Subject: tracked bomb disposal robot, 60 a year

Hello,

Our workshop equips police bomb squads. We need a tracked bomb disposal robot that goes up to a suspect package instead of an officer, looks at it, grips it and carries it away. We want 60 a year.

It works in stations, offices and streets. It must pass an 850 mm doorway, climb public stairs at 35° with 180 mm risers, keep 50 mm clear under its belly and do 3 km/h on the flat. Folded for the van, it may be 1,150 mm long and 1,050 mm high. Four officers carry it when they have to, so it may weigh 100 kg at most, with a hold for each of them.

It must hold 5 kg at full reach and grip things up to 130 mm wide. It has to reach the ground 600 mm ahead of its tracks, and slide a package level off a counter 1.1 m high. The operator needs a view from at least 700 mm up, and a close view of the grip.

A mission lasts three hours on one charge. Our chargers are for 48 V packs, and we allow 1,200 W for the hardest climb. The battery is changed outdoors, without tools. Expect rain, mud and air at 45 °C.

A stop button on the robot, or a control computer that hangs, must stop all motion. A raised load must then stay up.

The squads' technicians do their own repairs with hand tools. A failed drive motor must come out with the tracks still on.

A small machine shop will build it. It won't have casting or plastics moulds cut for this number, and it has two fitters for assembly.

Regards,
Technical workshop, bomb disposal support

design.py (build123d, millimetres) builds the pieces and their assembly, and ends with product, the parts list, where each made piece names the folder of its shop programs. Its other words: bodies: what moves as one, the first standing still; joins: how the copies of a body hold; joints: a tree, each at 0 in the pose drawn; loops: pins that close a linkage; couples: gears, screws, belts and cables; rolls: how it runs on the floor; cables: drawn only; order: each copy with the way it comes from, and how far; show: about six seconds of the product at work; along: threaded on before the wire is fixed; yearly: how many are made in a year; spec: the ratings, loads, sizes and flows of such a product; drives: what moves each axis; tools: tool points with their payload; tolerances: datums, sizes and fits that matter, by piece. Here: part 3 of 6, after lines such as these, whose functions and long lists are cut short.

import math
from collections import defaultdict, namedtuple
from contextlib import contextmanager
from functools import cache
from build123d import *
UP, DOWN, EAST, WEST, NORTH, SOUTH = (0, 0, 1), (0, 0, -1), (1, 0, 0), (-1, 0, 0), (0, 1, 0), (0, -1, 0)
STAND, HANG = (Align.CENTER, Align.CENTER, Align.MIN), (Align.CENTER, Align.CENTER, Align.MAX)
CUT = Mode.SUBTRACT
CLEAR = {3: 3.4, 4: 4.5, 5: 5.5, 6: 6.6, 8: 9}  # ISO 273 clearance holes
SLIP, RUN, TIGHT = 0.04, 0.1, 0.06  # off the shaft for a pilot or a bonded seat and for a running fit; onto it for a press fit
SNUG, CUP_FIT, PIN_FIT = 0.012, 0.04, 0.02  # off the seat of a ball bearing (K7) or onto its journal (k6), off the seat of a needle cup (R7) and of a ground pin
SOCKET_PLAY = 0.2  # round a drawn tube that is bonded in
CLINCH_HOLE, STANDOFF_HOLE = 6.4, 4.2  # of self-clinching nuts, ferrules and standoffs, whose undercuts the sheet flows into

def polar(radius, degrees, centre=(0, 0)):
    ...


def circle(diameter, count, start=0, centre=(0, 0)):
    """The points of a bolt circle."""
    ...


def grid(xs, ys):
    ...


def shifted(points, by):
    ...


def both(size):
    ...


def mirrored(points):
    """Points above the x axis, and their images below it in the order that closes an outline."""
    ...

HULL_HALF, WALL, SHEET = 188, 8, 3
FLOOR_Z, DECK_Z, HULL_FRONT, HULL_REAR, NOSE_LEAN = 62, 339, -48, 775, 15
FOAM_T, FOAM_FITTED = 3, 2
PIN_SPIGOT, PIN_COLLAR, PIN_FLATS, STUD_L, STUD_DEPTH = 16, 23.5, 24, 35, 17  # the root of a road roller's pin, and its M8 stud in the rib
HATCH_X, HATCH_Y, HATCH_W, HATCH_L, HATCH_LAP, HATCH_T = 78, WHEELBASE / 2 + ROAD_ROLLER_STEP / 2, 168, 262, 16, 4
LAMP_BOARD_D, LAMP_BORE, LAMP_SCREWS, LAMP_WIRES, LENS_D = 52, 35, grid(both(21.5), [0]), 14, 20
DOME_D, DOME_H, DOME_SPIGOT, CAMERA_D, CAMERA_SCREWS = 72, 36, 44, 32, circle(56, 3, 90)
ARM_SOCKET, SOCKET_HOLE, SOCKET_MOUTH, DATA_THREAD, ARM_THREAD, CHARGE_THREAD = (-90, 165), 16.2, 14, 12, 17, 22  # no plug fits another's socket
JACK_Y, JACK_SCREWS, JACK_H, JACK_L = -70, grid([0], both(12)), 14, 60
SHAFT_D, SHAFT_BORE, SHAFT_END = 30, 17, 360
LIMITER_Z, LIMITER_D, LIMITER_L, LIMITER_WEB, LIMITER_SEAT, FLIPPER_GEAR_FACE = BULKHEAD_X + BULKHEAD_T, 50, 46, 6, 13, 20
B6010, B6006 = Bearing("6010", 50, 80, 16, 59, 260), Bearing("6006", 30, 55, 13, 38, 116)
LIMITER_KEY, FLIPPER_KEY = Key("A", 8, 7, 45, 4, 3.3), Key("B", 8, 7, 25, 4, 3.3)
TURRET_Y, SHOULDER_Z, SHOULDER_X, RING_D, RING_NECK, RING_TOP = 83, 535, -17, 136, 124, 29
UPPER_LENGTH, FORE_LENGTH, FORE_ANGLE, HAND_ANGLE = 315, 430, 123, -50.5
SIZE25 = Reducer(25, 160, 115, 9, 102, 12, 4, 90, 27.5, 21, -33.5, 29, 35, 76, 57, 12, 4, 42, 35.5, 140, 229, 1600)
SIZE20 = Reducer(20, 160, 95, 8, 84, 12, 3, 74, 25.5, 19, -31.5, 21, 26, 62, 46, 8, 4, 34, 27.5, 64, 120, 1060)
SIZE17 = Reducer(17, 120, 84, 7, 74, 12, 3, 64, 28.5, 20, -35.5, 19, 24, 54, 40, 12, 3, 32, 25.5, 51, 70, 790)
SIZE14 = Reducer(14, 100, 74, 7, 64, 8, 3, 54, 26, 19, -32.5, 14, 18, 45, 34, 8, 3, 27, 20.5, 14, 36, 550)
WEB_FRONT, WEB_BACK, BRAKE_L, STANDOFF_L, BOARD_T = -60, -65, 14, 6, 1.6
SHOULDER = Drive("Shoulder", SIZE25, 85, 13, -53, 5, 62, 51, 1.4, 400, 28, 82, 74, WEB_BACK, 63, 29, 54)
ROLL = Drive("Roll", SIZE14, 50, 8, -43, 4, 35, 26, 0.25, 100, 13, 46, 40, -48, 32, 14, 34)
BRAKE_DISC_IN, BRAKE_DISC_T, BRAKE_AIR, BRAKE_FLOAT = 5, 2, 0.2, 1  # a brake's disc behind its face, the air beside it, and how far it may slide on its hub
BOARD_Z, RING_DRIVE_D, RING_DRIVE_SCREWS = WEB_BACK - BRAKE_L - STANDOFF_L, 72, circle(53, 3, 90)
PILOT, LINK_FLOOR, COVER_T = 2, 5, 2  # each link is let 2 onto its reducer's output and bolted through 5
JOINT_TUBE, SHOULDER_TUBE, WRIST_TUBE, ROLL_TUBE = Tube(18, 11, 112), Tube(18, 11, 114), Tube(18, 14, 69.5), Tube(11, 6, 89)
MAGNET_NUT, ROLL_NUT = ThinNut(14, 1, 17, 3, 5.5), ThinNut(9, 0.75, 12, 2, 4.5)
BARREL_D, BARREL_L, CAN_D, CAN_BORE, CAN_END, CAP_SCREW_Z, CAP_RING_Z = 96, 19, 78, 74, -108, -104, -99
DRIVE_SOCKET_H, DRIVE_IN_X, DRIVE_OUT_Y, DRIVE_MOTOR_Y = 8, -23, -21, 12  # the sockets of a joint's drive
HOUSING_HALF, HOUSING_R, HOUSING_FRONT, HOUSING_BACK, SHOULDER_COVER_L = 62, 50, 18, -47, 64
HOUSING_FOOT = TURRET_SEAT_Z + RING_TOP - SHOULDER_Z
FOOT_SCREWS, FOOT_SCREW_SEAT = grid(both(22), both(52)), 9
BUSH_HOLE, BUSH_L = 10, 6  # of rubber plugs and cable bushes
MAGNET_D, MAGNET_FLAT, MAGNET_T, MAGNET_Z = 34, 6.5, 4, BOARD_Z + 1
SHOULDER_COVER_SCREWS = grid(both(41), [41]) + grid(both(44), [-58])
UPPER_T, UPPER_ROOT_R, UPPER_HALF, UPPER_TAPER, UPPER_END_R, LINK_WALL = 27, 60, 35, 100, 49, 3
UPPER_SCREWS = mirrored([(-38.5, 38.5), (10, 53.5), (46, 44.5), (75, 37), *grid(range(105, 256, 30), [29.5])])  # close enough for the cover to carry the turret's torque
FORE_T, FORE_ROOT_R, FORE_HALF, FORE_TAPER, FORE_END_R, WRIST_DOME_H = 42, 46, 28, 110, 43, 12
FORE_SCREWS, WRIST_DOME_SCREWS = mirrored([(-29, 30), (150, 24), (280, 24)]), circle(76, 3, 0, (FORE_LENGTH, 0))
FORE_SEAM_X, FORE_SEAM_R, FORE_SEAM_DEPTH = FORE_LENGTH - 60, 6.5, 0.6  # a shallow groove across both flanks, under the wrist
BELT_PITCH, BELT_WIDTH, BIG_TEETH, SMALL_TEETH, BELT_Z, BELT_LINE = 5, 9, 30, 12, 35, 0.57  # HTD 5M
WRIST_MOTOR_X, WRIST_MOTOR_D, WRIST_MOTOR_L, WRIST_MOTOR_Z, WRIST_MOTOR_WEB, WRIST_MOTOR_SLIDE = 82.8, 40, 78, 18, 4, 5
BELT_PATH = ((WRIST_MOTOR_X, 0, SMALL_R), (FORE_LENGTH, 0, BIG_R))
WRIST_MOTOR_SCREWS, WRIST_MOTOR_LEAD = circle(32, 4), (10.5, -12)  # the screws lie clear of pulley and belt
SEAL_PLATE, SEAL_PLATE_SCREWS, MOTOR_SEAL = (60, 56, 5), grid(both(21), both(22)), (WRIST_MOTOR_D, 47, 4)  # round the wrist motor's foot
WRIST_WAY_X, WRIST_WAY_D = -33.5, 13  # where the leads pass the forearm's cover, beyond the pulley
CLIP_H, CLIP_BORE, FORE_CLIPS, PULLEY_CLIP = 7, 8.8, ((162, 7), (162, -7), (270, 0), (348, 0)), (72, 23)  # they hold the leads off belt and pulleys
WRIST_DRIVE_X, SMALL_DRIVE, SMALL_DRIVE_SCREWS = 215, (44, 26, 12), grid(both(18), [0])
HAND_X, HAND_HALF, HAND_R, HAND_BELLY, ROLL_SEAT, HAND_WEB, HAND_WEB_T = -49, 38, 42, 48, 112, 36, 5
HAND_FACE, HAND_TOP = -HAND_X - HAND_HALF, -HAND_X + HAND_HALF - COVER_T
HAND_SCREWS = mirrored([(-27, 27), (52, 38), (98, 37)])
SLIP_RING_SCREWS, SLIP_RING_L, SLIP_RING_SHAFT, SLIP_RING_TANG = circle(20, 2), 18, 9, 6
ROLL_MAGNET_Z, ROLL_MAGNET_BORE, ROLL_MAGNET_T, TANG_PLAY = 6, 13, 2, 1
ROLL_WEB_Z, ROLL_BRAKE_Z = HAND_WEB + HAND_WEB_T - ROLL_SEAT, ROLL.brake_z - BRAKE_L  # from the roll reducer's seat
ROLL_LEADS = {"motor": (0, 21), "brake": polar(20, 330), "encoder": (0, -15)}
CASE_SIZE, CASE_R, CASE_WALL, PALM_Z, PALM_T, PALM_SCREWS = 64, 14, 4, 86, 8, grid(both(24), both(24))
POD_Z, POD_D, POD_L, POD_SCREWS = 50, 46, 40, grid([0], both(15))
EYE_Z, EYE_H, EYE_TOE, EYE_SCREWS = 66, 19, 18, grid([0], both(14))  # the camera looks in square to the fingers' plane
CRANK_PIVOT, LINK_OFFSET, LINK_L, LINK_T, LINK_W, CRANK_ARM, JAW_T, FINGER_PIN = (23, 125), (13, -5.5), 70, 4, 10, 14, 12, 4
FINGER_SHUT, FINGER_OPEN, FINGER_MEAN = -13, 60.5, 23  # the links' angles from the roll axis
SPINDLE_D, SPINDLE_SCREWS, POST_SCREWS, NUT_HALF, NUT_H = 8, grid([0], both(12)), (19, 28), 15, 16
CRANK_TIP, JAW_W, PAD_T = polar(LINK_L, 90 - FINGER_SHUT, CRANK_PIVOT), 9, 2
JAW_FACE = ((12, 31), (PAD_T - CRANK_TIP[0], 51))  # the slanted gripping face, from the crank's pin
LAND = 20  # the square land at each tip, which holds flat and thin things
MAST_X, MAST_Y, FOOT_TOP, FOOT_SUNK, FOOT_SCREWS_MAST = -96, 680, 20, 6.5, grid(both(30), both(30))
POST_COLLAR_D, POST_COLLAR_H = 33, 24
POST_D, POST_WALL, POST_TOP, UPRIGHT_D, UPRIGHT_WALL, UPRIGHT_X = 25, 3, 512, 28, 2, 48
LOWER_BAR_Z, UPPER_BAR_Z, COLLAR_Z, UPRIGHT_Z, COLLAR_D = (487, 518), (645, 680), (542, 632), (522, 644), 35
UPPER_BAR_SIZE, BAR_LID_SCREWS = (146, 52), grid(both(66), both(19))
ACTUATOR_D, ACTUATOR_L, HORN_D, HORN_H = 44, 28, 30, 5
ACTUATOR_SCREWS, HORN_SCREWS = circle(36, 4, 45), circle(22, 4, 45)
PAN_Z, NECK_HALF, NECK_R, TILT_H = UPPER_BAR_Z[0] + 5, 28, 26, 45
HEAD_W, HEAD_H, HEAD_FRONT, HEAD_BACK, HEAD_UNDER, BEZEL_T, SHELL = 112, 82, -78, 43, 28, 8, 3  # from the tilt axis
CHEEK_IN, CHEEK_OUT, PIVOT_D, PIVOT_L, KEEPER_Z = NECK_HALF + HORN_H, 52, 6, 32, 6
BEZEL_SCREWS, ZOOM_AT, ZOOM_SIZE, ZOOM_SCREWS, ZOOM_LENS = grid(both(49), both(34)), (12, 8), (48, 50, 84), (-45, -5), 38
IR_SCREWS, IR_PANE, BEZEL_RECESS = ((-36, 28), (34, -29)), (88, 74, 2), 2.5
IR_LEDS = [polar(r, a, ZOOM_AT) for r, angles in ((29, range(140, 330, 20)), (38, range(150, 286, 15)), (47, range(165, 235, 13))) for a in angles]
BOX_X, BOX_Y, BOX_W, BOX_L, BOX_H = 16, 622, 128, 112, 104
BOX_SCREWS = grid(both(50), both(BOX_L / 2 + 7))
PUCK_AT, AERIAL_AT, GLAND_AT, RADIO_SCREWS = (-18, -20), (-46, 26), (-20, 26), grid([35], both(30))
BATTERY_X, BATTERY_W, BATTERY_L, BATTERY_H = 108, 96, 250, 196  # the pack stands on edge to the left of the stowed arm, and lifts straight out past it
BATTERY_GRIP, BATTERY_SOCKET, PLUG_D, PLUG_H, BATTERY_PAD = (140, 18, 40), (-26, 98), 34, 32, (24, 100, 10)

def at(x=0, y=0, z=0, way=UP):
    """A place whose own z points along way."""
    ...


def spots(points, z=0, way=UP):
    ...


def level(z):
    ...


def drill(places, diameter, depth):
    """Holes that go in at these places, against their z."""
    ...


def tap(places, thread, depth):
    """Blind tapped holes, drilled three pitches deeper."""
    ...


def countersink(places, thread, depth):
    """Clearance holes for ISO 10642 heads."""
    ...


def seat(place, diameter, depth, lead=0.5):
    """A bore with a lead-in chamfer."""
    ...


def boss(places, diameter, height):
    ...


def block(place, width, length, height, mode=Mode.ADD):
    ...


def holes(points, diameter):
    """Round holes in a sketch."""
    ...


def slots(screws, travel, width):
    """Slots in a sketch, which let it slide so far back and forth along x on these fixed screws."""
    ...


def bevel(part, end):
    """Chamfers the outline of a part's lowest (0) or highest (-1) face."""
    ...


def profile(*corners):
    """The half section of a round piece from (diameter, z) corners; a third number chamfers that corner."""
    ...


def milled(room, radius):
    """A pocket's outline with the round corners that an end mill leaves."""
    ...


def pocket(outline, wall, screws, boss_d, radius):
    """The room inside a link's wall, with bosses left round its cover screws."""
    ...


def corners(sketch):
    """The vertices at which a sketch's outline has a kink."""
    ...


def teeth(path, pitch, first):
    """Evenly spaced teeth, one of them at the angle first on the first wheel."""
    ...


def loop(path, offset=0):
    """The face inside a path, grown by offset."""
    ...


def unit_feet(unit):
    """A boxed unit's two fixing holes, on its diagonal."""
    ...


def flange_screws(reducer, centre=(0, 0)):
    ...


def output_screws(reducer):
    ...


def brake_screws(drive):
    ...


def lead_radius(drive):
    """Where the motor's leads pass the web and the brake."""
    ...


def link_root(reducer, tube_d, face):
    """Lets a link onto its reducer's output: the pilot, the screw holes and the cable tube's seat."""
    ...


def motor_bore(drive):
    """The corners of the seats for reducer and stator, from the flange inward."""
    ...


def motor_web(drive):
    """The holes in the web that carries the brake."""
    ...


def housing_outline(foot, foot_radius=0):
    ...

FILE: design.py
def make_shoulder_housing():
    """y is up."""
    bore = SHOULDER.web_bore
    with BuildPart() as housing:
        extrude(Pos(0, 0, HOUSING_BACK) * housing_outline(HOUSING_FOOT), HOUSING_FRONT - HOUSING_BACK)
        with BuildSketch():  # the step round its front
            Rectangle(200, 200)
            add(offset(housing_outline(HOUSING_FOOT - 10), -1, mode=Mode.PRIVATE), mode=CUT)
        extrude(amount=HOUSING_FRONT, mode=CUT)
        boss([at(z=WEB_BACK)], 94, HOUSING_BACK - WEB_BACK)
        revolve(profile((0, HOUSING_FRONT), (SIZE25.od + 2, HOUSING_FRONT), (SIZE25.od + 2, 0), (SIZE25.body + 1, 0), (SIZE25.body, -0.5), *motor_bore(SHOULDER), (SHOULDER.od - 3, WEB_FRONT), (bore, WEB_FRONT),
                        (bore, WEB_BACK), (0, WEB_BACK)), Axis.Z, mode=CUT)
        tap(spots(flange_screws(SIZE25)), 4, 9)
        motor_web(SHOULDER)
        with BuildSketch(level(HOUSING_BACK)):  # cable way from the turret
            with Locations((0, HOUSING_FOOT)):
                RectangleRounded(26, 56, 7)
        extrude(amount=40, mode=CUT)
        with BuildSketch(level(HOUSING_BACK)):  # hollow over the turret
            with Locations((0, HOUSING_FOOT)):
                RectangleRounded(72, 36, 11)
        extrude(amount=52, mode=CUT)
        drill(spots(grid(both(48), [-38]), HOUSING_BACK, DOWN), 20, 32)  # for lightness
        drill(spots([polar(53, a) for a in range(-15, 196, 15) if a % 90 != 45], HOUSING_BACK, DOWN), 10, 28)
        tap(spots(SHOULDER_COVER_SCREWS, HOUSING_BACK, DOWN), 4, 9)
        tap([at(-y, HOUSING_FOOT, SHOULDER_X - x, SOUTH) for x, y in FOOT_SCREWS], 5, 12)
    return housing.part


def make_shoulder_cover():
    """z = 0 lies on the housing; its foot is sealed to the turret ring."""
    outline = housing_outline(HOUSING_FOOT, 18)
    with BuildPart() as cover:
        extrude(outline, -SHOULDER_COVER_L)
        fillet(cover.faces().sort_by(Axis.Z)[0].edges(), 12)
        with BuildPart(mode=CUT) as room:
            with BuildSketch():
                add(outline)
                offset(amount=-SHELL)
            extrude(amount=SHELL - SHOULDER_COVER_L)
            fillet(room.faces().sort_by(Axis.Z)[0].edges(), 12 - SHELL)
        with BuildSketch():
            with Locations(*SHOULDER_COVER_SCREWS):
                Circle(6)
        extrude(amount=2 - SHOULDER_COVER_L)
        with BuildSketch(level(-7)):  # the groove beside its seam
            with Locations((0, 20)):
                Rectangle(200, 160)
            add(offset(outline, -0.8, mode=Mode.PRIVATE), mode=CUT)
        extrude(amount=-1.5, mode=CUT)
        drill(spots(SHOULDER_COVER_SCREWS), CLEAR[4], SHOULDER_COVER_L)
        drill(spots(SHOULDER_COVER_SCREWS, -SHOULDER_COVER_L, DOWN), 8, 20)
    return cover.part


# ---- Links: x runs from joint to joint, and z = 0 is the face toward the joint before
def link_outline(root, half, taper, length, end):
    with BuildSketch() as outline:
        add(loop(((0, 0, root), (taper, 0, half))))
        Polygon(*mirrored([(taper, half), (length, half)]), align=None)
        with Locations((length, 0)):
            Circle(end)
        fillet(corners(outline), 30)
    return outline.sketch


def upper_outline():
    return link_outline(UPPER_ROOT_R, UPPER_HALF, UPPER_TAPER, UPPER_LENGTH, UPPER_END_R)


def fore_outline():
    return link_outline(FORE_ROOT_R, FORE_HALF, FORE_TAPER, FORE_LENGTH, FORE_END_R)


def thin_floor(start, end, half):
    """Between its joints, a link's floor is as thin as its walls."""
    with BuildSketch(level(LINK_WALL)) as bay:
        with Locations(((start + end) / 2, 0)):
            RectangleRounded(end - start, 2 * half, 7)
    extrude(bay.sketch, 10, mode=CUT)


def make_upper_arm():
    floor = PILOT + LINK_FLOOR
    with BuildPart() as arm:
        extrude(upper_outline(), UPPER_T)
        bevel(arm, 0)
        extrude(Pos(0, 0, floor) * pocket(upper_outline(), LINK_WALL, UPPER_SCREWS, 9, 5.5), UPPER_T, mode=CUT)
        thin_floor(50, UPPER_LENGTH - 54, UPPER_HALF - 11)
        link_root(SIZE25, SHOULDER_TUBE.od, 0)
        seat(at(UPPER_LENGTH, way=DOWN), CAN_D, floor)
        drill(spots(flange_screws(SIZE20, (UPPER_LENGTH, 0)), floor), 3, floor)
        tap(spots(UPPER_SCREWS, UPPER_T), 4, 10.5)
    return arm.part


def make_upper_arm_cover():
    with BuildPart() as cover:
        with BuildSketch():
            add(upper_outline())
            holes([(UPPER_LENGTH, 0)], CAN_D + SOCKET_PLAY)
        extrude(amount=SHEET)
        countersink(spots(UPPER_SCREWS, SHEET), 4, SHEET)
    return cover.part

def make_forearm():
    floor, motor = PILOT + LINK_FLOOR, (WRIST_MOTOR_X, 0)
    room = pocket(fore_outline(), LINK_WALL, FORE_SCREWS + WRIST_DOME_SCREWS, 8, 6.5)
    with BuildSketch() as bays:
        add(room)
        with Locations(motor):
            Rectangle(WRIST_MOTOR_D + WRIST_MOTOR_SLIDE + 6, 2 * FORE_ROOT_R, mode=CUT)
    with BuildPart() as arm:
        extrude(fore_outline(), FORE_T)
        bevel(arm, 0)
        drill(spots(grid([FORE_SEAM_X], both(FORE_HALF + FORE_SEAM_R - FORE_SEAM_DEPTH)), FORE_T), 2 * FORE_SEAM_R, FORE_T)
        extrude(Pos(0, 0, WRIST_MOTOR_Z + WRIST_MOTOR_WEB) * room, FORE_T, mode=CUT)
        extrude(Pos(0, 0, floor + 3) * milled(bays.sketch, 6.4), FORE_T, UP, mode=CUT)
        drill([at(z=floor + 3)], 66, 3)
        thin_floor(116, FORE_LENGTH - 48, FORE_HALF - 9)
        link_root(SIZE20, JOINT_TUBE.od, 0)
        with BuildSketch():  # the motor slides in its seat to tension the belt
            with Locations(motor):
                SlotCenterToCenter(WRIST_MOTOR_SLIDE, WRIST_MOTOR_D + 0.4)
        extrude(amount=WRIST_MOTOR_Z, mode=CUT)
        with BuildSketch():
            with Locations(*shifted(WRIST_MOTOR_SCREWS, motor)):
                SlotCenterToCenter(WRIST_MOTOR_SLIDE, CLEAR[3])
            with Locations(motor):
                SlotCenterToCenter(WRIST_MOTOR_SLIDE, 11)
            with Locations(*shifted([WRIST_MOTOR_LEAD], motor)):
                SlotCenterToCenter(WRIST_MOTOR_SLIDE, 7)
        extrude(amount=FORE_T, mode=CUT)
        tap(spots(shifted(SEAL_PLATE_SCREWS, motor), 0, DOWN), 3, 6.5)
        seat(at(FORE_LENGTH, way=DOWN), SIZE17.body, FORE_T)
        tap(spots(flange_screws(SIZE17, (FORE_LENGTH, 0)), 0, DOWN), 3, 6.5)
        drill(spots(shifted(SMALL_DRIVE_SCREWS, (WRIST_DRIVE_X, 0)), LINK_WALL), CLEAR[3], LINK_WALL)
        tap(spots(FORE_SCREWS + WRIST_DOME_SCREWS, FORE_T), 3, 8)
    return arm.part


def make_motor_seal_plate():
    """Shuts the wrist motor's seat wherever the motor slides to, and carries the seal round it; z = 0 lies on the forearm."""
    length, width, thick = SEAL_PLATE
    with BuildPart() as plate:
        with BuildSketch():
            RectangleRounded(length, width, 6)
            Circle(WRIST_MOTOR_D / 2 + RUN, mode=CUT)
            slots(SEAL_PLATE_SCREWS, both(WRIST_MOTOR_SLIDE / 2), CLEAR[3])
        extrude(amount=thick)
        seat(at(z=thick), *MOTOR_SEAL[1:])
    return plate.part


def make_forearm_cover():
    """At the wrist it lies between the pulley and the leads, as their guard."""
    with BuildPart() as cover:
        with BuildSketch():
            add(fore_outline())
            holes([(FORE_LENGTH, 0)], WRIST_TUBE.od + 2)
            holes([(FORE_LENGTH + WRIST_WAY_X, 0)], WRIST_WAY_D)
            holes(FORE_SCREWS + WRIST_DOME_SCREWS, CLEAR[3])
        extrude(amount=COVER_T)
    return cover.part


def make_wrist_dome():
    screws = shifted(WRIST_DOME_SCREWS, (-FORE_LENGTH, 0))
    with BuildPart() as dome:
        Cylinder(FORE_END_R, WRIST_DOME_H, align=STAND)
        fillet(dome.faces().sort_by(Axis.Z)[-1].edges(), 8)
        for reach, height in ((WRIST_WAY_X, WRIST_DOME_H - 5), (WRIST_WAY_X + 3.5, WRIST_DOME_H - 2)):  # room for the leads
            with BuildSketch():
                Circle(SIZE17.body / 2 - 2)
                SlotCenterPoint((reach / 2, 0), (reach, 0), WRIST_WAY_D)
            extrude(amount=height, mode=CUT)
        drill(spots(screws, WRIST_DOME_H), CLEAR[3], WRIST_DOME_H)
        drill(spots(screws, WRIST_DOME_H), 6.5, WRIST_DOME_H - 4)
    return dome.part


def pulley(count):
    """An HTD 5M pulley's outline, a groove on +x."""
    radius = count * BELT_PITCH / (2 * math.pi)
    with BuildSketch() as face:
        Circle(radius - BELT_LINE)
        with PolarLocations(radius, count):
            SlotCenterToCenter(2.4, 3.2, mode=CUT)
    return face.sketch


def make_wrist_pulley():
    """z = 0 lies on the reducer's input."""
    low, high = BELT_Z + SIZE17.input - 6, BELT_Z + SIZE17.input + 6
    with BuildPart() as wheel:
        extrude(Pos(0, 0, low) * pulley(BIG_TEETH), high - low)
        seat(at(z=low, way=DOWN), SIZE17.in_d, -low)
        drill([at(z=high)], SIZE17.in_d, high - 3)
        drill([at(z=3)], SIZE17.bore, 3)
        drill(spots(circle(SIZE17.in_pcd, 6), 3), CLEAR[3], 3)
    return wheel.part


def hand_outline():
    with BuildSketch() as outline:
        add(loop(((0, 0, HAND_R), (ROLL_SEAT - 32, 0, HAND_BELLY))))
        with Locations((ROLL_SEAT, 0)):
            Rectangle(40, 200, align=(Align.MIN, Align.CENTER), mode=CUT)
        with Locations((ROLL_SEAT - 10, 0)):
            RectangleRounded(20, 2 * HAND_HALF + 6, 3)
        fillet(corners(outline), 10)
    return outline.sketch


ROLL_FRAME = Location(Plane((ROLL_SEAT, 0, -HAND_X), UP, EAST))  # on the hand, toward the gripper


def make_hand():
    """z = 0 is the wrist reducer's seat."""
    face = SIZE17.out - PILOT
    with BuildPart() as hand:
        extrude(Pos(0, 0, HAND_FACE) * hand_outline(), HAND_TOP - HAND_FACE)
        bevel(hand, 0)
        with BuildSketch() as room:
            add(hand_outline())
            offset(amount=-LINK_WALL)
            with Locations((HAND_WEB, 0)):
                Rectangle(100, 200, align=(Align.MIN, Align.CENTER), mode=CUT)
            holes(HAND_SCREWS[:1] + HAND_SCREWS[-1:], 8)
        extrude(Pos(0, 0, face + PILOT + LINK_FLOOR) * milled(room.sketch, 8.5), HAND_TOP, mode=CUT)
        with BuildSketch(level(HAND_TOP)):  # hollow beside the roll motor
            with Locations(*grid([75], both(36.5))):
                SlotOverall(34, 13)
        extrude(amount=-58, mode=CUT)
        with BuildSketch(level(HAND_TOP)):  # and over it
            with Locations((71, 0)):
                RectangleRounded(56, 52, 9)
        extrude(amount=-5, mode=CUT)
        drill([at(z=HAND_FACE, way=DOWN)], SIZE17.body + 2, face - HAND_FACE)
        link_root(SIZE17, WRIST_TUBE.od, face)
        tap(spots(HAND_SCREWS, HAND_TOP), 3, 6)
        seat(ROLL_FRAME, SIZE14.body, SIZE14.depth + 1)
        for diameter, depth in ((ROLL.od + SLIP, -ROLL.back), (ROLL.od - 3, 4 - ROLL.brake_z), (ROLL.brake_d + SLIP, -ROLL_BRAKE_Z), (ROLL.web_bore, -ROLL_WEB_Z), (13, ROLL_SEAT - HAND_WEB)):
            drill([ROLL_FRAME], diameter, depth)
        tap([ROLL_FRAME * place for place in spots(flange_screws(SIZE14))], 3, 7)
        for points, diameter, z in ((SLIP_RING_SCREWS, 3, ROLL_WEB_Z), ([ROLL_LEADS["encoder"]], 2.8, ROLL_WEB_Z), (brake_screws(ROLL), 3, ROLL_BRAKE_Z), ([ROLL_LEADS["motor"], ROLL_LEADS["brake"]], 3.6, ROLL_BRAKE_Z)):
            drill([ROLL_FRAME * place for place in spots(points, z)], diameter, z - ROLL_WEB_Z + HAND_WEB_T)
    return hand.part


def make_hand_cover():
    with BuildPart() as cover:
        with BuildSketch():
            add(hand_outline())
            holes(HAND_SCREWS + SMALL_DRIVE_SCREWS, CLEAR[3])
        extrude(amount=COVER_T)
    return cover.part


# ---- Gripper: z runs from the roll reducer's seat to the finger tips, and the fingers open along x
POD_FRAME = Location(Plane((CASE_SIZE / 2, 0, POD_Z), UP, EAST))
EYE_FRAME = Location(Plane((0, CASE_SIZE / 2, EYE_Z), UP, NORTH))
IDLE_PIVOT = shifted([CRANK_PIVOT], LINK_OFFSET)[0]


def make_gripper_case():
    face = SIZE14.out - PILOT
    with BuildPart() as case:
        with BuildSketch(level(face)) as outline:
            RectangleRounded(CASE_SIZE, CASE_SIZE, CASE_R)
        extrude(amount=PALM_Z - face)
        extrude(Pos(0, 0, face + PILOT + LINK_FLOOR) * pocket(outline.sketch_local, CASE_WALL, PALM_SCREWS, 9, 8.5), PALM_Z, mode=CUT)
        link_root(SIZE14, ROLL_NUT.d + SLIP, face)
        tap(spots(PALM_SCREWS, PALM_Z), 4, 9)
        drill([POD_FRAME * place for place in spots(POD_SCREWS)] + [EYE_FRAME * place for place in spots(EYE_SCREWS)], 3, CASE_WALL + 3)
        drill([POD_FRAME, EYE_FRAME], 9, CASE_WALL)
    return case.part


def make_palm():
    with BuildPart() as palm:
        with BuildSketch():
            RectangleRounded(CASE_SIZE, CASE_SIZE, CASE_R)
            holes([(0, 0)], 12)
            holes(PALM_SCREWS, CLEAR[4])
            holes(SPINDLE_SCREWS, CLEAR[3])
        extrude(amount=PALM_T)
        countersink(spots([(s * x, 0) for s in both(1) for x in POST_SCREWS], 0, DOWN), 3, PALM_T)
    return palm.part


def make_finger_post():
    """x is outward and y along the hand, as for all the fingers' pieces."""
    base = PALM_Z + PALM_T
    with BuildPart() as post:
        with BuildSketch() as outline:
            add(loop(((*IDLE_PIVOT, LINK_W / 2), (*CRANK_PIVOT, LINK_W / 2))))
            Polygon((14, base), (32, base), (32, base + 8), polar(LINK_W / 2, -25, IDLE_PIVOT), CRANK_PIVOT, polar(LINK_W / 2, 180, CRANK_PIVOT), (18, base + 13), (14, base + 9), align=None)
            holes([CRANK_PIVOT, IDLE_PIVOT], FINGER_PIN + 0.05)
        extrude(amount=JAW_T / 2, both=True)
        tap([at(x, base, 0, SOUTH) for x in POST_SCREWS], 3, 6)
    return post.part


CRANK_PIN = polar(CRANK_ARM, 180 + FINGER_MEAN)  # the pin in the nut, while the link lies along y


def make_finger_crank():
    with BuildPart() as crank:
        with BuildSketch() as outline:
            add(loop(((0, 0, LINK_W / 2), (0, LINK_L, LINK_W / 2))))
            add(loop(((0, 0, LINK_W / 2), (*CRANK_PIN, 4))))
            fillet(corners(outline), 3)
            holes([(0, 0), (0, LINK_L), CRANK_PIN], FINGER_PIN - PIN_FIT)
        extrude(amount=LINK_T / 2, both=True)
    return crank.part


def make_finger_link():
    with BuildPart() as link:
        with BuildSketch():
            add(loop(((0, 0, LINK_W / 2), (0, LINK_L, LINK_W / 2))))
            holes([(0, 0), (0, LINK_L)], FINGER_PIN - PIN_FIT)
        extrude(amount=LINK_T / 2, both=True)
    return link.part


def make_jaw():
    knee, root = JAW_FACE
    tip = (root[0], root[1] + LAND)
    with BuildPart() as jaw:
        with BuildSketch() as outline:
            Polygon((0, 0), LINK_OFFSET, (LINK_OFFSET[0] - 3, 6), (knee[0] + JAW_W + 1, knee[1]), (tip[0] + 3, tip[1]), tip, root, knee, (-4, 3), align=None)
            add(loop(((0, 0, LINK_W / 2), (*LINK_OFFSET, LINK_W / 2))))
            fillet([v for v in corners(outline) if v.Y < knee[1] + 1], 3.5)
            holes([(0, 0), LINK_OFFSET], FINGER_PIN + 0.05)
        extrude(amount=JAW_T / 2, both=True)
        with BuildSketch():
            add(outline.sketch)
            with Locations(root):
                Rectangle(100, LAND, align=(Align.CENTER, Align.MIN), mode=Mode.INTERSECT)
        extrude(amount=LAND / 2, both=True)
    return jaw.part


PAD_L = 22


def make_jaw_pad():
    with BuildPart() as pad:
        Box(PAD_L, JAW_T, PAD_T, align=STAND)
    return pad.part


def make_tip_pad():
    with BuildPart() as pad:
        Box(LAND, LAND, PAD_T, align=STAND)
    return pad.part


def make_gripper_nut():
    """y = 0 is the middle of its slots."""
    with BuildPart() as nut:
        with BuildSketch():
            Rectangle(2 * NUT_HALF, NUT_H)
            with Locations(*grid(both(NUT_HALF), [0])):
                SlotCenterToCenter(2 * (NUT_HALF - CRANK_PIVOT[0] + CRANK_ARM) + 0.4, FINGER_PIN + RUN, mode=CUT)
        extrude(amount=JAW_T / 2, both=True)
        drill([at(0, NUT_H / 2, 0, NORTH)], SPINDLE_D, NUT_H)
    return nut.part


# ---- Mast: about its own axis, with z as in the hull
def make_mast_foot():
    with BuildPart() as foot:
        with BuildSketch():
            RectangleRounded(80, 80, 6)
        extrude(amount=FOOT_TOP)
        with BuildSketch(level(FOOT_TOP)):
            with Locations((-26, 0)):
                RectangleRounded(144, 80, 6)
        extrude(amount=-8)
        boss([at(z=FOOT_TOP)], POST_COLLAR_D, POST_COLLAR_H)
        with BuildSketch():  # pockets underneath
            with PolarLocations(28, 4):
                RectangleRounded(16, 40, 7)
        extrude(amount=FOOT_TOP - 8, mode=CUT)
        seat(at(z=FOOT_TOP + POST_COLLAR_H), POST_D + SOCKET_PLAY, FOOT_TOP + POST_COLLAR_H)
        drill(spots(FOOT_SCREWS_MAST, FOOT_TOP), CLEAR[6], FOOT_TOP)
        drill(spots(FOOT_SCREWS_MAST, FOOT_TOP), 11, FOOT_SUNK)
    return foot.part


def mast_tube(diameter, wall, length):
    with BuildPart() as tube:
        Cylinder(diameter / 2, length, align=STAND)
        Cylinder(diameter / 2 - wall, length, align=STAND, mode=CUT)
    return tube.part


def make_mast_post():
    return mast_tube(POST_D, POST_WALL, POST_TOP - DECK_Z)


def make_mast_upright():
    return mast_tube(UPRIGHT_D, UPRIGHT_WALL, UPRIGHT_Z[1] - UPRIGHT_Z[0])


UPRIGHTS = grid(both(UPRIGHT_X), [0])


def make_lower_mast_bar():
    low, high = LOWER_BAR_Z
    with BuildPart() as bar:
        with BuildSketch(level(low)):
            SlotCenterToCenter(2 * UPRIGHT_X, COLLAR_D)
        extrude(amount=high - low)
        boss(spots(UPRIGHTS, high), COLLAR_D, COLLAR_Z[0] - high)
        for place in spots(UPRIGHTS, COLLAR_Z[0]):
            seat(place, UPRIGHT_D + SOCKET_PLAY, COLLAR_Z[0] - UPRIGHT_Z[0])
        drill(spots(UPRIGHTS, UPRIGHT_Z[0]), UPRIGHT_D - 2 * UPRIGHT_WALL, UPRIGHT_Z[0] - low - BUSH_L)
        seat(at(z=low, way=DOWN), POST_D + SOCKET_PLAY, POST_TOP - low)
        drill([at(UPRIGHT_X, 0, low, DOWN)], BUSH_HOLE, UPRIGHT_Z[0] - low)  # the cable's way in
    return bar.part


def bar_outline():
    with BuildSketch() as outline:
        RectangleRounded(*UPPER_BAR_SIZE, 8)
    return outline.sketch


def make_upper_mast_bar():
    low, high = UPPER_BAR_Z
    with BuildPart() as bar:
        extrude(Pos(0, 0, low) * bar_outline(), high - low)
        boss(spots(UPRIGHTS, COLLAR_Z[1]), COLLAR_D, low - COLLAR_Z[1])
        with BuildSketch(level(PAN_Z)):
            RectangleRounded(120, UPPER_BAR_SIZE[1] - 2 * SHELL, 8)
        extrude(amount=high - PAN_Z, mode=CUT)
        for place in spots(UPRIGHTS, COLLAR_Z[1], DOWN):
            seat(place, UPRIGHT_D + SOCKET_PLAY, UPRIGHT_Z[1] - COLLAR_Z[1])
        drill([at(UPRIGHT_X, 0, PAN_Z)], BUSH_HOLE, PAN_Z - UPRIGHT_Z[1])
        drill(spots(ACTUATOR_SCREWS + [(-27, 16)], PAN_Z), CLEAR[3], PAN_Z - low)  # the fifth hole is a drain
        tap(spots(BAR_LID_SCREWS, high), 3, 7)
    return bar.part


def make_mast_bar_lid():
    with BuildPart() as lid:
        with BuildSketch():
            add(bar_outline())
            holes([(0, 0)], HORN_D + 1)
            holes(BAR_LID_SCREWS, CLEAR[3])
        extrude(amount=COVER_T)
    return lid.part


def make_lid_gasket():
    """Seals the lid to the pan actuator's case, round its horn."""
    return ring(HORN_D + 2, ACTUATOR_D - 1, 0, FOAM_T)


TILT_FRAME = Location(Plane((ACTUATOR_L - NECK_HALF, 0, TILT_H), NORTH, WEST))  # the tilt actuator's back, in the neck


def make_camera_neck():
    """z = 0 lies on the pan actuator."""
    with BuildPart() as neck:
        with BuildSketch(Plane.YZ):
            Polygon((-NECK_R, 0), (NECK_R, 0), (NECK_R, TILT_H), (-NECK_R, TILT_H), align=None)
            with Locations((0, TILT_H)):
                Circle(NECK_R)
        extrude(amount=NECK_HALF, both=True)
        fillet(neck.edges().filter_by_position(Axis.Z, 1, 2 * TILT_H).filter_by(lambda edge: abs(edge.center().X) > NECK_HALF - 0.1), 2)
        drill([TILT_FRAME * at(way=DOWN)], ACTUATOR_D + 0.6, ACTUATOR_L)
        drill([TILT_FRAME * place for place in spots(ACTUATOR_SCREWS)], CLEAR[3], 2 * NECK_HALF)
        drill([TILT_FRAME * place for place in spots(ACTUATOR_SCREWS, -6)], 6.2, 2 * NECK_HALF)
        drill([at(NECK_HALF, 0, TILT_H, EAST)], PIVOT_D + 0.3, NECK_HALF - CHEEK_OUT + PIVOT_L + 0.5)
        drill(spots(HORN_SCREWS, 0, DOWN), CLEAR[3], 5)
        drill(spots(HORN_SCREWS, 5, DOWN), 6.2, TILT_H + NECK_R)
        with BuildSketch():  # cable way
            with Locations((-4, 0)):
                SlotOverall(16, 7)
        extrude(amount=TILT_H, mode=CUT)
    return neck.part


HEAD_FACE = Location(Plane((0, HEAD_FRONT + BEZEL_T, HEAD_UNDER + HEAD_H / 2), EAST, SOUTH))  # the bezel's seat, in the head
HORN_FRAME = Location(Plane((-CHEEK_IN, 0, 0), NORTH, WEST))  # the tilt actuator's output, in the head
ZOOM_FLOOR = HEAD_UNDER + HEAD_H / 2 + ZOOM_AT[1] - ZOOM_SIZE[1] / 2


def make_camera_head():
    """About the tilt axis, which is x."""
    depth = HEAD_BACK - HEAD_FRONT - BEZEL_T
    with BuildPart() as head:
        with BuildSketch(Plane(HEAD_FACE)) as outline:
            RectangleRounded(HEAD_W, HEAD_H, 7)
        extrude(amount=-depth)
        fillet(head.faces().sort_by(Axis.Y)[-1].edges(), 4)
        with BuildSketch(*[Plane.YZ.offset(x) for x in (CHEEK_IN, -CHEEK_OUT)]):
            Circle(20)
            Polygon((-19, -6), (19, -6), (30, HEAD_UNDER + 1), (-36, HEAD_UNDER + 1), align=None)
        extrude(amount=CHEEK_OUT - CHEEK_IN)
        with BuildSketch(Plane(HEAD_FACE)):
            add(pocket(outline.sketch_local, SHELL, BEZEL_SCREWS, 10, 1.5))
        extrude(amount=SHELL - depth, mode=CUT)
        block(Pos(ZOOM_AT[0], sum(ZOOM_SCREWS) / 2, HEAD_UNDER + 1), 14, 56, ZOOM_FLOOR - HEAD_UNDER - 1)
        drill(spots(grid([ZOOM_AT[0]], ZOOM_SCREWS), HEAD_UNDER, DOWN), CLEAR[3], ZOOM_FLOOR - HEAD_UNDER)
        drill(spots(grid([ZOOM_AT[0]], ZOOM_SCREWS), HEAD_UNDER, DOWN), 6.2, ZOOM_FLOOR - HEAD_UNDER - 6)
        drill([HEAD_FACE * place for place in spots(BEZEL_SCREWS)], 2.2, 10)
        drill([HORN_FRAME * place for place in spots(HORN_SCREWS, 0, DOWN)], CLEAR[3], 6)
        drill([HORN_FRAME * place for place in spots(HORN_SCREWS, 6, DOWN)], 6.2, CHEEK_OUT - CHEEK_IN)
        block(Pos(-CHEEK_IN - 9.5, 0, -3.5), 13, 6, HEAD_UNDER + SHELL + 4, CUT)  # a closed cable way, whose mouth the horn covers
        drill([HORN_FRAME * at(way=DOWN)], 5.5, 4)
        drill([at(CHEEK_OUT, 0, 0, EAST)], PIVOT_D + 0.2, CHEEK_OUT - CHEEK_IN)
        drill([at(CHEEK_OUT, 0, KEEPER_Z, EAST)], 2.2, 14)  # a washer under this screw keeps the pivot pin in
    return head.part


def make_camera_bezel():
    """z = 0 lies on the head."""
    with BuildPart() as bezel:
        with BuildSketch():
            RectangleRounded(HEAD_W, HEAD_H, 7)
            holes([ZOOM_AT], ZOOM_LENS - 3)
            holes(IR_LEDS, 5.3)
            holes(BEZEL_SCREWS, CLEAR[3])
        extrude(amount=BEZEL_T)
        with BuildSketch(level(BEZEL_T)):
            RectangleRounded(HEAD_W - 6, HEAD_H - 6, 4.5)
        extrude(amount=-BEZEL_RECESS, mode=CUT)
        drill(spots([ZOOM_AT], BEZEL_T), ZOOM_LENS + 0.1, 4.5)
        drill(spots(IR_SCREWS, BEZEL_T), 3, BEZEL_T)
    return bezel.part


def make_infrared_window():
    """Bonded over the LEDs' holes; the lens has a glass of its own, which their light doesn't enter."""
    with BuildPart() as pane:
        with BuildSketch():
            RectangleRounded(*IR_PANE[:2], 4)
            holes([ZOOM_AT], ZOOM_LENS + 1)
        extrude(amount=IR_PANE[2])
    return pane.part


def make_radio_box():
    with BuildPart() as box:
        with BuildSketch():
            RectangleRounded(BOX_W, BOX_L, 10)
        extrude(amount=BOX_H)
        fillet(box.faces().sort_by(Axis.Z)[-1].edges(), 4)
        with BuildSketch():
            RectangleRounded(BOX_W, BOX_L + 28, 10)
            holes(BOX_SCREWS, CLEAR[4])
        extrude(amount=5)
        with BuildSketch():
            RectangleRounded(BOX_W - 2 * SHELL, BOX_L - 2 * SHELL, 10 - SHELL)
        extrude(amount=BOX_H - SHELL, mode=CUT)
        drill(spots([PUCK_AT, AERIAL_AT], BOX_H), 12.4, SHELL)
        drill([at(-BOX_W / 2, *GLAND_AT, WEST)], 12.4, SHELL)
    return box.part


# ---- Standard parts
KEY_SIZE, CAP_HEAD, BUTTON_HEAD = {3: 2.5, 4: 3, 5: 4, 6: 5, 8: 6}, {3: 5.5, 4: 7, 5: 8.5, 6: 10, 8: 13}, {3: 5.7, 4: 7.6, 5: 9.5, 6: 10.5}


def hexagon(flats, z0, z1, mode=Mode.ADD):
    with BuildSketch(level(z0)) as section:
        RegularPolygon(flats / 2, 6, major_radius=False)
    extrude(section.sketch, z1 - z0, mode=mode)


def turned_part(*section):
    with BuildPart() as part:
        revolve(profile(*section), Axis.Z)
    return part.part


def ring(bore, outside, z0, z1):
    return turned_part((bore, z0), (outside, z0), (outside, z1), (bore, z1))


def make_cap_screw(d, length):
    with BuildPart() as screw:
        revolve(profile((0, -length), (d, -length), (d, 0), (CAP_HEAD[d], 0), (CAP_HEAD[d], d, d / 10), (0, d)), Axis.Z)
        hexagon(KEY_SIZE[d], 0.45 * d, d, CUT)
    return screw.part


def make_button_screw(d, length):
    head, top = BUTTON_HEAD[d], 0.55 * d
    with BuildPart() as screw:
        revolve(profile((0, -length), (d, -length), (d, 0), (head, 0), (head, 0.15 * top), (0.82 * head, 0.6 * top), (0.8 * d, top), (0, top)), Axis.Z)
        hexagon(0.64 * d, 0.2 * d, top, CUT)
    return screw.part


def make_countersunk_screw(d, length):
    with BuildPart() as screw:
        revolve(profile((0, -length), (d, -length), (d, -0.62 * d), (2.24 * d, 0), (0, 0)), Axis.Z)
        hexagon(0.64 * d, -0.4 * d, 0, CUT)
    return screw.part


def make_set_screw(d, length):
    with BuildPart() as screw:
        revolve(profile((0, -length), (d, -length, d / 10), (d, 0), (0, 0)), Axis.Z)
        hexagon(d / 2, -0.5 * d, 0, CUT)
    return screw.part


def make_tapping_screw():
    with BuildPart() as screw:
        revolve(profile((0, -13), (0.6, -13), (2.9, -10.7), (2.9, 0), (5.5, 0), (5.5, 1.4), (3.6, 2.4), (0, 2.4)), Axis.Z)
        for turn in (0, 90):
            block(Pos(0, 0, 1.2) * Rot(0, 0, turn), 2.8, 0.6, 2, CUT)
    return screw.part


def make_jack_bolt():
    with BuildPart() as bolt:
        hexagon(10, 0, 4)
        revolve(profile((0, -JACK_L), (6, -JACK_L, 0.6), (6, 0), (0, 0)), Axis.Z)
    return bolt.part


def make_nut(d, flats, height):
    with BuildPart() as nut:
        hexagon(flats, 0, height)
        drill([at(z=height)], d, height)
    return nut.part


def make_clinch_nut():
    return turned_part((5, -0.9), (CLINCH_HOLE, -0.9), (CLINCH_HOLE, 0), (8.7, 0), (8.7, 2), (5, 2))


def make_blind_clinch_nut():
    return turned_part((4, -0.9), (CLINCH_HOLE, -0.9), (CLINCH_HOLE, 0), (8, 0), (8, 3.2), (5.4, 3.2), (5.4, 10), (0, 10), (0, 8), (4, 8))


def make_stud():
    return turned_part((0, 0), (8, 0, 0.8), (8, STUD_L, 0.8), (0, STUD_L))


FERRULE_H, THUMB_SCREW_L = 6, 15


def make_thumb_screw_ferrule():
    """z = 0 lies on the hatch."""
    return turned_part((4.2, -HATCH_T), (CLINCH_HOLE, -HATCH_T, 0.3), (CLINCH_HOLE, 0), (11, 0), (11, FERRULE_H), (4.2, FERRULE_H))


def make_thumb_screw():
    return turned_part((0, -THUMB_SCREW_L), (4, -THUMB_SCREW_L, 0.4), (4, FERRULE_H), (16, FERRULE_H, 0.5), (16, FERRULE_H + 9, 1), (0, FERRULE_H + 9))


def make_thin_nut(nut):
    return make_nut(nut.d, nut.flats, nut.height)


def make_cable_clip():
    """The leads run through it along x."""
    with BuildPart() as clip:
        with BuildSketch(Plane.YZ):
            Rectangle(12, 3, align=(Align.CENTER, Align.MIN))
            with Locations((0, CLIP_H)):
                Circle(CLIP_BORE / 2 + 1.2)
                Circle(CLIP_BORE / 2, mode=CUT)
        extrude(amount=4, both=True)
    return clip.part


def make_clinch_standoff():
    return turned_part((0, 0), (STANDOFF_HOLE, 0), (STANDOFF_HOLE, 10, 0.2), (3, 10), (3, 6), (0, 6))


def bush(bore):
    """A rubber plug with two sealing ribs; z = 0 is its flange's seat."""
    rib = BUSH_HOLE + 1.2
    return turned_part((bore, -BUSH_L), (BUSH_HOLE - 0.4, -BUSH_L), (rib, -4.5), (BUSH_HOLE, -3.3), (rib, -2), (BUSH_HOLE, -0.8), (BUSH_HOLE, 0), (14, 0), (14, 1.5, 0.5), (bore, 1.5))


def make_sealing_plug():
    return bush(0)


def make_cable_bush():
    return bush(5)


def make_standoff():
    with BuildPart() as standoff:
        hexagon(5.5, 0, STANDOFF_L)
        boss([at(way=DOWN)], 3, 6)
        drill([at(z=STANDOFF_L)], 3, 4.5)
    return standoff.part


def make_dowel(d, length):
    return turned_part((0, 0), (d, 0, d / 12), (d, length, d / 12), (0, length))


def make_o_ring(bore, cord):
    with BuildPart() as seal:
        Torus((bore + cord) / 2, cord / 2)
    return seal.part


def make_inner_ring(bearing):
    return ring(bearing.bore, bearing.inner_od, 0, bearing.width)


def make_outer_ring(bearing):
    shield, edge = bearing.inner_od + 0.6, bearing.od - 0.3 * (bearing.od - bearing.bore)
    return turned_part((shield, 0.3), (edge, 0.3), (edge, 0), (bearing.od, 0, 0.3), (bearing.od, bearing.width, 0.3), (edge, bearing.width), (edge, bearing.width - 0.3), (shield, bearing.width - 0.3))


def make_needle_cup():
    return turned_part((31.5, 0), (37, 0, 0.5), (37, 20, 0.5), (31.5, 20), (31.5, 19), (35, 19), (35, 1), (31.5, 1))


def make_needles():
    return ring(SHAFT_D, 34.94, 1.2, 18.8)


def make_shaft_seal(shaft, outside, width):
    """Its open side looks down, toward the grease."""
    gap = outside - shaft
    return turned_part((outside, 0), (outside, width), (shaft + 0.2 * gap, width), (shaft, 0.3 * width), (shaft + 0.3 * gap, 0.1 * width), (shaft + 0.45 * gap, 0.7 * width), (outside - 0.25 * gap, 0.7 * width), (outside - 0.25 * gap, 0))


def make_circlip(clip):
    inner = clip.groove / 2
    with BuildPart() as circlip:
        with BuildSketch():
            with Locations((0, 0.2 * clip.wide)):
                Circle(inner + 0.8 * clip.wide)
            with Locations((0, -inner - 0.3 * clip.wide)):
                RectangleRounded(3.4 * clip.wide, 1.9 * clip.wide, 0.3 * clip.wide)
            Circle(inner, mode=CUT)
            Rectangle(1.2 * clip.wide, 2 * inner, align=(Align.CENTER, Align.MAX), mode=CUT)
            holes(grid(both(1.15 * clip.wide), [-inner - 0.55 * clip.wide]), 0.55 * clip.wide)
        extrude(amount=clip.thick)
    return circlip.part


def make_key(key):
    with BuildPart() as feather:
        with BuildSketch():
            (SlotOverall if key.form == "A" else Rectangle)(key.length, key.width)
        extrude(amount=key.height)
    return feather.part


def make_gear_motor(motor):
    """z = 0 is the gearbox's face."""
    with BuildPart() as case:
        with BuildSketch():
            RectangleRounded(motor.box_d, motor.box_d, 9)
        extrude(amount=-14)
        boss([at(way=DOWN)], motor.box_d, motor.box_l)
        with BuildSketch(level(-motor.box_l)):
            RectangleRounded(60, 60, 8)
        extrude(amount=-motor.motor_l)
        boss([at()], motor.pilot, 3)
        drill([at(z=3)], motor.shoulder + 0.4, 23)
        drill(spots(circle(motor.pcd, 4, 45)), motor.screw, 12)
    return case.part


def make_gear_motor_shaft(motor):
    with BuildPart() as shaft:
        revolve(profile((0, -19.8), (motor.shoulder, -19.8), (motor.shoulder, motor.seat), (motor.shaft, motor.seat), (motor.shaft, motor.tip, 0.5), (0, motor.tip)), Axis.Z)
        block(Pos(motor.shaft / 2, 0, motor.seat + 1), 2 * motor.key_top, motor.key, motor.end - motor.seat - 2)
    return shaft.part


LIMITER_NUT_Z, LIMITER_NUT_L = LIMITER_SEAT + LIMITER_WEB, 22


def make_limiter_hub():
    with BuildPart() as hub:
        revolve(profile((SHAFT_D, 0), (B6006.inner_od, 0), (B6006.inner_od, 2), (70, 2), (110, 6), (110, LIMITER_SEAT), (LIMITER_D, LIMITER_SEAT), (LIMITER_D, LIMITER_L), (SHAFT_D, LIMITER_L)), Axis.Z)
        block(Pos(), SHAFT_D + 2 * LIMITER_KEY.in_hub, LIMITER_KEY.width, LIMITER_L, CUT)
    return hub.part


def make_limiter_nut():
    """With its friction lining, pressure plate and disc springs."""
    with BuildPart() as nut:
        revolve(profile((0, 0), (110, 0), (110, 6), (100, 6), (100, 9), (66, 12), (0, 12)), Axis.Z)
        hexagon(70, 10, LIMITER_NUT_L)
        drill([at(z=LIMITER_NUT_L)], LIMITER_D, LIMITER_NUT_L)
    return nut.part


def make_encoder_reader():
    with BuildPart() as reader:
        Box(28, 10, 10, align=STAND)
        drill(spots(grid(both(10), [0]), 10), CLEAR[3], 10)
    return reader.part


def make_floor_unit(unit):
    """A boxed unit with a row of terminals along one edge."""
    with BuildPart() as box:
        with BuildSketch():
            RectangleRounded(unit.width, unit.length, 3)
        extrude(amount=unit.height)
        for x in range(12 - unit.width // 2, unit.width // 2 - 8, 8):
            block(Pos(x, -unit.length / 2, unit.height - 9), 5, 6, 5, CUT)
        drill(spots(unit_feet(unit), 0, DOWN), 4, 8)
    return box.part


def make_battery():
    """With its carrying handle, and a keyed socket in its top."""
    length, width, height = BATTERY_GRIP
    with BuildPart() as battery:
        Box(BATTERY_W, BATTERY_L, BATTERY_H, align=STAND)
        fillet(battery.edges(), 4)
        with BuildSketch(Plane.YZ):
            with Locations((0, BATTERY_H)):
                RectangleRounded(length, 2 * height, 16)
                RectangleRounded(length - 20, 2 * height - 20, 8, mode=CUT)
        extrude(amount=width / 2, both=True)
        drill(spots([BATTERY_SOCKET], BATTERY_H), PLUG_D - 8, 16)
    return battery.part


def make_battery_plug():
    return turned_part((0, -15), (PLUG_D - 8, -15, 1), (PLUG_D - 8, 0), (PLUG_D, 0), (PLUG_D, PLUG_H, 3), (0, PLUG_H))


def make_drive_camera():
    """z = 0 is the face of its flange."""
    with BuildPart() as camera:
        revolve(profile((0, -20), (CAMERA_D, -20), (CAMERA_D, -3), (64, -3), (64, 0), (CAMERA_D, 0), (CAMERA_D, 28, 1), (18, 28), (14, 26), (0, 27)), Axis.Z)
        drill(spots(CAMERA_SCREWS), CLEAR[3], 3)
    return camera.part


def make_lamp_lens():
    return turned_part((0, -1.5), (26, -1.5), (26, 0), (LENS_D, 0), (LENS_D, 5), (14, 7), (0, 8))


def make_stop_button():
    return turned_part((0, -13), (22, -13), (22, 0), (29.5, 0), (29.5, 11), (18, 11), (18, 20), (40, 20, 1), (40, 32), (28, 39), (0, 39))


def make_stop_contacts():
    with BuildPart() as contacts:
        block(Pos(0, 0, -19), 29.5, 29.5, 6)
        block(Pos(0, 0, -47), 20, 38, 28)
    return contacts.part


def make_main_switch():
    with BuildPart() as switch:
        revolve(profile((0, -40), (21, -40), (21, -14), (22, -14), (22, 0), (36, 0), (36, 10, 2), (0, 10)), Axis.Z)
        block(Pos(0, 0, 10), 8, 34, 14)
    return switch.part

def make_socket(thread):
    """For a plug with this coupling thread."""
    with BuildPart() as socket:
        revolve(profile((0, -20), (12, -20), (12, -12), (16, -12), (16, 0), (thread + 3, 0), (thread + 3, SOCKET_MOUTH), (thread, SOCKET_MOUTH), (thread, 6), (0, 6)), Axis.Z)
        hexagon(max(19, thread + 4), 0, 4)
    return socket.part


def make_socket_cap(thread):
    """z = 0 lies on the socket's mouth."""
    return turned_part((0, -6), (thread, -6, 0.5), (thread, 0), (thread + 4, 0), (thread + 4, 6, 1), (0, 6))


def make_breather():
    """A membrane under its cap passes air and no water; its own O-ring seals it to the panel."""
    with BuildPart() as breather:
        revolve(profile((0, -10), (12, -10, 0.8), (12, 3), (15.5, 3), (15.5, 6.5, 1), (0, 6.5)), Axis.Z)
        hexagon(16, 0, 3)
        drill([at(z=-10, way=DOWN)], 7, 13)
    return breather.part


ARM_PLUG_Z = 33  # from the socket's mouth to the leads


def make_arm_plug():
    """An elbow plug; its leads leave toward -y."""
    with BuildPart() as plug:
        revolve(profile((0, -6), (ARM_THREAD, -6, 0.5), (ARM_THREAD, 0), (22, 0), (22, 16), (19, 16), (19, ARM_PLUG_Z + 10, 3), (0, ARM_PLUG_Z + 10)), Axis.Z)
        boss([at(z=ARM_PLUG_Z, way=SOUTH)], 14, 20)
    return plug.part


def make_reducer_housing(reducer):
    top, shaft = reducer.out - PILOT - 1, reducer.shaft + 0.9
    with BuildPart() as case:
        revolve(profile((shaft, -reducer.depth), (reducer.body, -reducer.depth, 0.8), (reducer.body, 0), (reducer.od, 0), (reducer.od, reducer.flange), (reducer.body, reducer.flange), (reducer.body, top, 0.8),
                        (reducer.out_d + 0.9, top), (reducer.out_d + 0.9, 2), (shaft, 2)), Axis.Z)
        drill(spots(flange_screws(reducer), reducer.flange), CLEAR[reducer.screw], reducer.flange)
    return case.part


def make_reducer_output(reducer):
    with BuildPart() as disc:
        revolve(profile((reducer.shaft + 0.9, 2.3), (reducer.out_d, 2.3), (reducer.out_d, reducer.out, 0.5), (reducer.shaft + 0.9, reducer.out)), Axis.Z)
        drill(spots(output_screws(reducer), reducer.out), reducer.out_screw, 8)
    return disc.part


def make_reducer_input(reducer):
    end = -reducer.depth - 0.4
    with BuildPart() as shaft:
        revolve(profile((reducer.bore, reducer.input), (reducer.in_d, reducer.input), (reducer.in_d, end), (reducer.shaft, end), (reducer.shaft, reducer.out - 1), (reducer.bore, reducer.out - 1)), Axis.Z)
        drill(spots(circle(reducer.in_pcd, 6), reducer.input, DOWN), 3, 5.5)
    return shaft.part


def make_stator(drive):
    """The laminations with their end windings."""
    low, high, inner, outer = drive.back, drive.back + drive.stack, drive.gap_d + 1, drive.od - 4
    return turned_part((inner, low - drive.overhang), (outer, low - drive.overhang, 1), (outer, low), (drive.od, low), (drive.od, high), (outer, high), (outer, high + drive.overhang, 1), (inner, high + drive.overhang),
                       (inner, high), (drive.gap_d, high), (drive.gap_d, low), (inner, low))


def make_rotor(drive):
    return ring(drive.bore, drive.gap_d - 1.2, drive.back, drive.back + drive.stack)


def brake_case(drive, *front):
    """Drawn released, with a recess for the heads of the hub's screws; front: the corners of its face, from the rim inward."""
    recess, bore, room = drive.reducer.in_pcd + 8, drive.flats + 4, drive.disc + 0.6
    floor, near, end = drive.brake_z - 3.5, drive.brake_z - BRAKE_DISC_IN + BRAKE_AIR, drive.brake_z - BRAKE_L
    far = near - BRAKE_DISC_T - 2 * BRAKE_AIR
    return turned_part((recess, front[-1][1]), (recess, floor), (bore, floor), (bore, near), (room, near), (room, far), (bore, far), (bore, end), (drive.brake_d, end, 0.5), *front)


def make_brake_body(drive):
    """Its spigot sits in the bore of the housing's web."""
    end, spigot = WEB_BACK - BRAKE_L, drive.web_bore - RUN
    with BuildPart() as body:
        add(brake_case(drive, (drive.brake_d, WEB_BACK), (spigot, WEB_BACK), (spigot, WEB_BACK + 2, 0.5)))
        drill(spots(brake_screws(drive), end, DOWN), CLEAR[3], BRAKE_L)
        drill(spots(brake_screws(drive), end, DOWN), 6, 2)
        drill(spots(RING_DRIVE_SCREWS, end, DOWN), 3, 7)
        drill([at(lead_radius(drive), 0, WEB_BACK)], 3.6, BRAKE_L)
    return body.part


def make_brake_disc(drive):
    """It slides on the hub's hexagon, so that the springs press both its faces."""
    with BuildPart() as disc:
        with BuildSketch(level(drive.brake_z - BRAKE_DISC_IN)):
            Circle(drive.disc / 2)
            RegularPolygon(drive.flats / 2, 6, major_radius=False, rotation=30, mode=CUT)
        extrude(amount=-BRAKE_DISC_T)
        chamfer(disc.faces().sort_by(Axis.Z)[-1].inner_wires()[0].edges(), 0.3)
    return disc.part


def make_roll_brake():
    """Its rim is its pilot."""
    with BuildPart() as body:
        add(brake_case(ROLL, (ROLL.brake_d, ROLL.brake_z)))
        drill(spots(brake_screws(ROLL), ROLL.brake_z), CLEAR[3], BRAKE_L)
        drill(spots(brake_screws(ROLL), ROLL.brake_z), 5.7, 3)
        drill(spots([ROLL_LEADS["motor"]], ROLL.brake_z), 3.6, BRAKE_L)
    return body.part


def make_encoder_magnet():
    with BuildPart() as magnet:
        add(ring(MAGNET_NUT.d + SLIP, MAGNET_D, 0, MAGNET_T))
        block(Pos(0, MAGNET_FLAT + SLIP + 1), MAGNET_NUT.d, 2, MAGNET_T)
    return magnet.part


def make_roll_encoder():
    """A ring board with its sensor; z = 0 lies on the slip ring's flange."""
    with BuildPart() as board:
        add(ring(12, 33, 0, BOARD_T))
        drill(spots(SLIP_RING_SCREWS, BOARD_T), 3.2, BOARD_T)
        block(Pos(0, 9.5, BOARD_T), 5, 5, 1.8)
    return board.part


def make_ring_drive():
    """z = 0 lies on its standoffs. The leads pass two notches to the keyed sockets on the other face, which the cap covers."""
    with BuildPart() as board:
        with BuildSketch():
            Circle(RING_DRIVE_D / 2)
            Circle(11, mode=CUT)
            holes(RING_DRIVE_SCREWS, 3.2)
            with Locations((-RING_DRIVE_D / 2, 0)):
                RectangleRounded(20, 20, 2, mode=CUT)
            with Locations((RING_DRIVE_D / 2, 1)):
                RectangleRounded(30, 16, 2, mode=CUT)
        extrude(amount=-BOARD_T)
        for x, y, width, length in ((DRIVE_IN_X + 5, 0, 10, 19), (0, DRIVE_OUT_Y, 20, 8), (23, DRIVE_MOTOR_Y + 3, 15, 6)):
            block(Pos(x, y, -BOARD_T - DRIVE_SOCKET_H), width, length, DRIVE_SOCKET_H)
        block(Rot(0, 0, 130) * Pos(26, 0, -BOARD_T - 3.4), 14, 11, 3.4)
    return board.part


def make_small_drive():
    with BuildPart() as drive:
        Box(*SMALL_DRIVE, align=STAND)
        drill(spots(SMALL_DRIVE_SCREWS, 0, DOWN), 3, 6)
    return drive.part


def make_wrist_motor():
    with BuildPart() as motor:
        revolve(profile((0, -WRIST_MOTOR_L), (WRIST_MOTOR_D, -WRIST_MOTOR_L, 2), (WRIST_MOTOR_D, -57), (WRIST_MOTOR_D - 1, -57), (WRIST_MOTOR_D - 1, -56), (WRIST_MOTOR_D, -56), (WRIST_MOTOR_D, 0, 1),
                        (6.2, 0), (6.2, -12), (0, -12)), Axis.Z)
        drill(spots(WRIST_MOTOR_SCREWS), 3, 6)
    return motor.part


MOTOR_PULLEY_Z = BELT_Z - WRIST_MOTOR_Z  # from the motor's face to the belt


def make_wrist_motor_shaft():
    with BuildPart() as shaft:
        boss([at(z=-11.9)], 6, MOTOR_PULLEY_Z + 16.9)
        block(Pos(3.5, 0, 5), 2, 6, MOTOR_PULLEY_Z, CUT)
    return shaft.part


def make_motor_pulley():
    """z = 0 is the belt's middle."""
    with BuildPart() as wheel:
        extrude(pulley(SMALL_TEETH), 5, both=True)
        boss(spots([(0, 0)], 5) + spots([(0, 0)], -6), 23, 1)
        boss([at(z=-12)], 12, 6)
        drill([at(z=6)], 6, 18)
        drill([at(6, 0, -9, EAST)], 3, 6)
    return wheel.part


def make_wrist_belt():
    with BuildPart() as belt:
        with BuildSketch():
            add(loop(BELT_PATH, 1.2))
            add(loop(BELT_PATH, 0.03 - BELT_LINE), mode=CUT)
            with Locations(*[polar(-1, angle, point) for point, angle in teeth(BELT_PATH, BELT_PITCH, 180)]):
                Circle(1.35)
        extrude(amount=BELT_WIDTH / 2, both=True)
    return belt.part


def make_slip_ring():
    with BuildPart() as capsule:
        revolve(profile((0, -SLIP_RING_L), (12.6, -SLIP_RING_L), (12.6, 0), (26, 0), (26, 2), (8.2, 2), (8.2, -10), (0, -10)), Axis.Z)
        drill(spots(SLIP_RING_SCREWS, 2), CLEAR[3], 2)
    return capsule.part


def make_slip_ring_rotor():
    """With two flats for a driving fork."""
    with BuildPart() as rotor:
        revolve(profile((0, -9.9), (8, -9.9), (8, 2.2), (9, 2.2), (9, SLIP_RING_SHAFT, 0.5), (0, SLIP_RING_SHAFT)), Axis.Z)
        for x in both(SLIP_RING_TANG / 2 + 1):
            block(Pos(x, 0, ROLL_MAGNET_Z - TANG_PLAY), 2, 9, SLIP_RING_SHAFT, CUT)
    return rotor.part


SPINDLE_DRIVE_L, SPINDLE_BOX_L, SPINDLE_MOTOR_D, SPINDLE_L = 55, 34, 43, 56


def make_spindle_drive():
    with BuildPart() as drive:
        revolve(profile((0, -SPINDLE_DRIVE_L), (SPINDLE_MOTOR_D, -SPINDLE_DRIVE_L, 1), (SPINDLE_MOTOR_D, -SPINDLE_BOX_L), (32, -SPINDLE_BOX_L), (32, 0),
                        (12, 0), (12, 2), (8.2, 2), (8.2, -10), (0, -10)), Axis.Z)
        drill(spots(SPINDLE_SCREWS), 3, 6)
    return drive.part


def make_spindle():
    return turned_part((0, -9.9), (SPINDLE_D, -9.9), (SPINDLE_D, SPINDLE_L, 0.8), (0, SPINDLE_L))


def make_gripper_controller():
    """The round pod on the gripper's side."""
    with BuildPart() as pod:
        revolve(profile((0, 0), (POD_D - 6, 0), (POD_D - 6, POD_L - 14), (POD_D, POD_L - 14), (POD_D, POD_L, 2), (22, POD_L), (20, POD_L - 2), (0, POD_L - 2)), Axis.Z)
        drill(spots(POD_SCREWS, POD_L), CLEAR[3], POD_L)
        drill(spots(POD_SCREWS, POD_L), 6, POD_L - 6)
    return pod.part
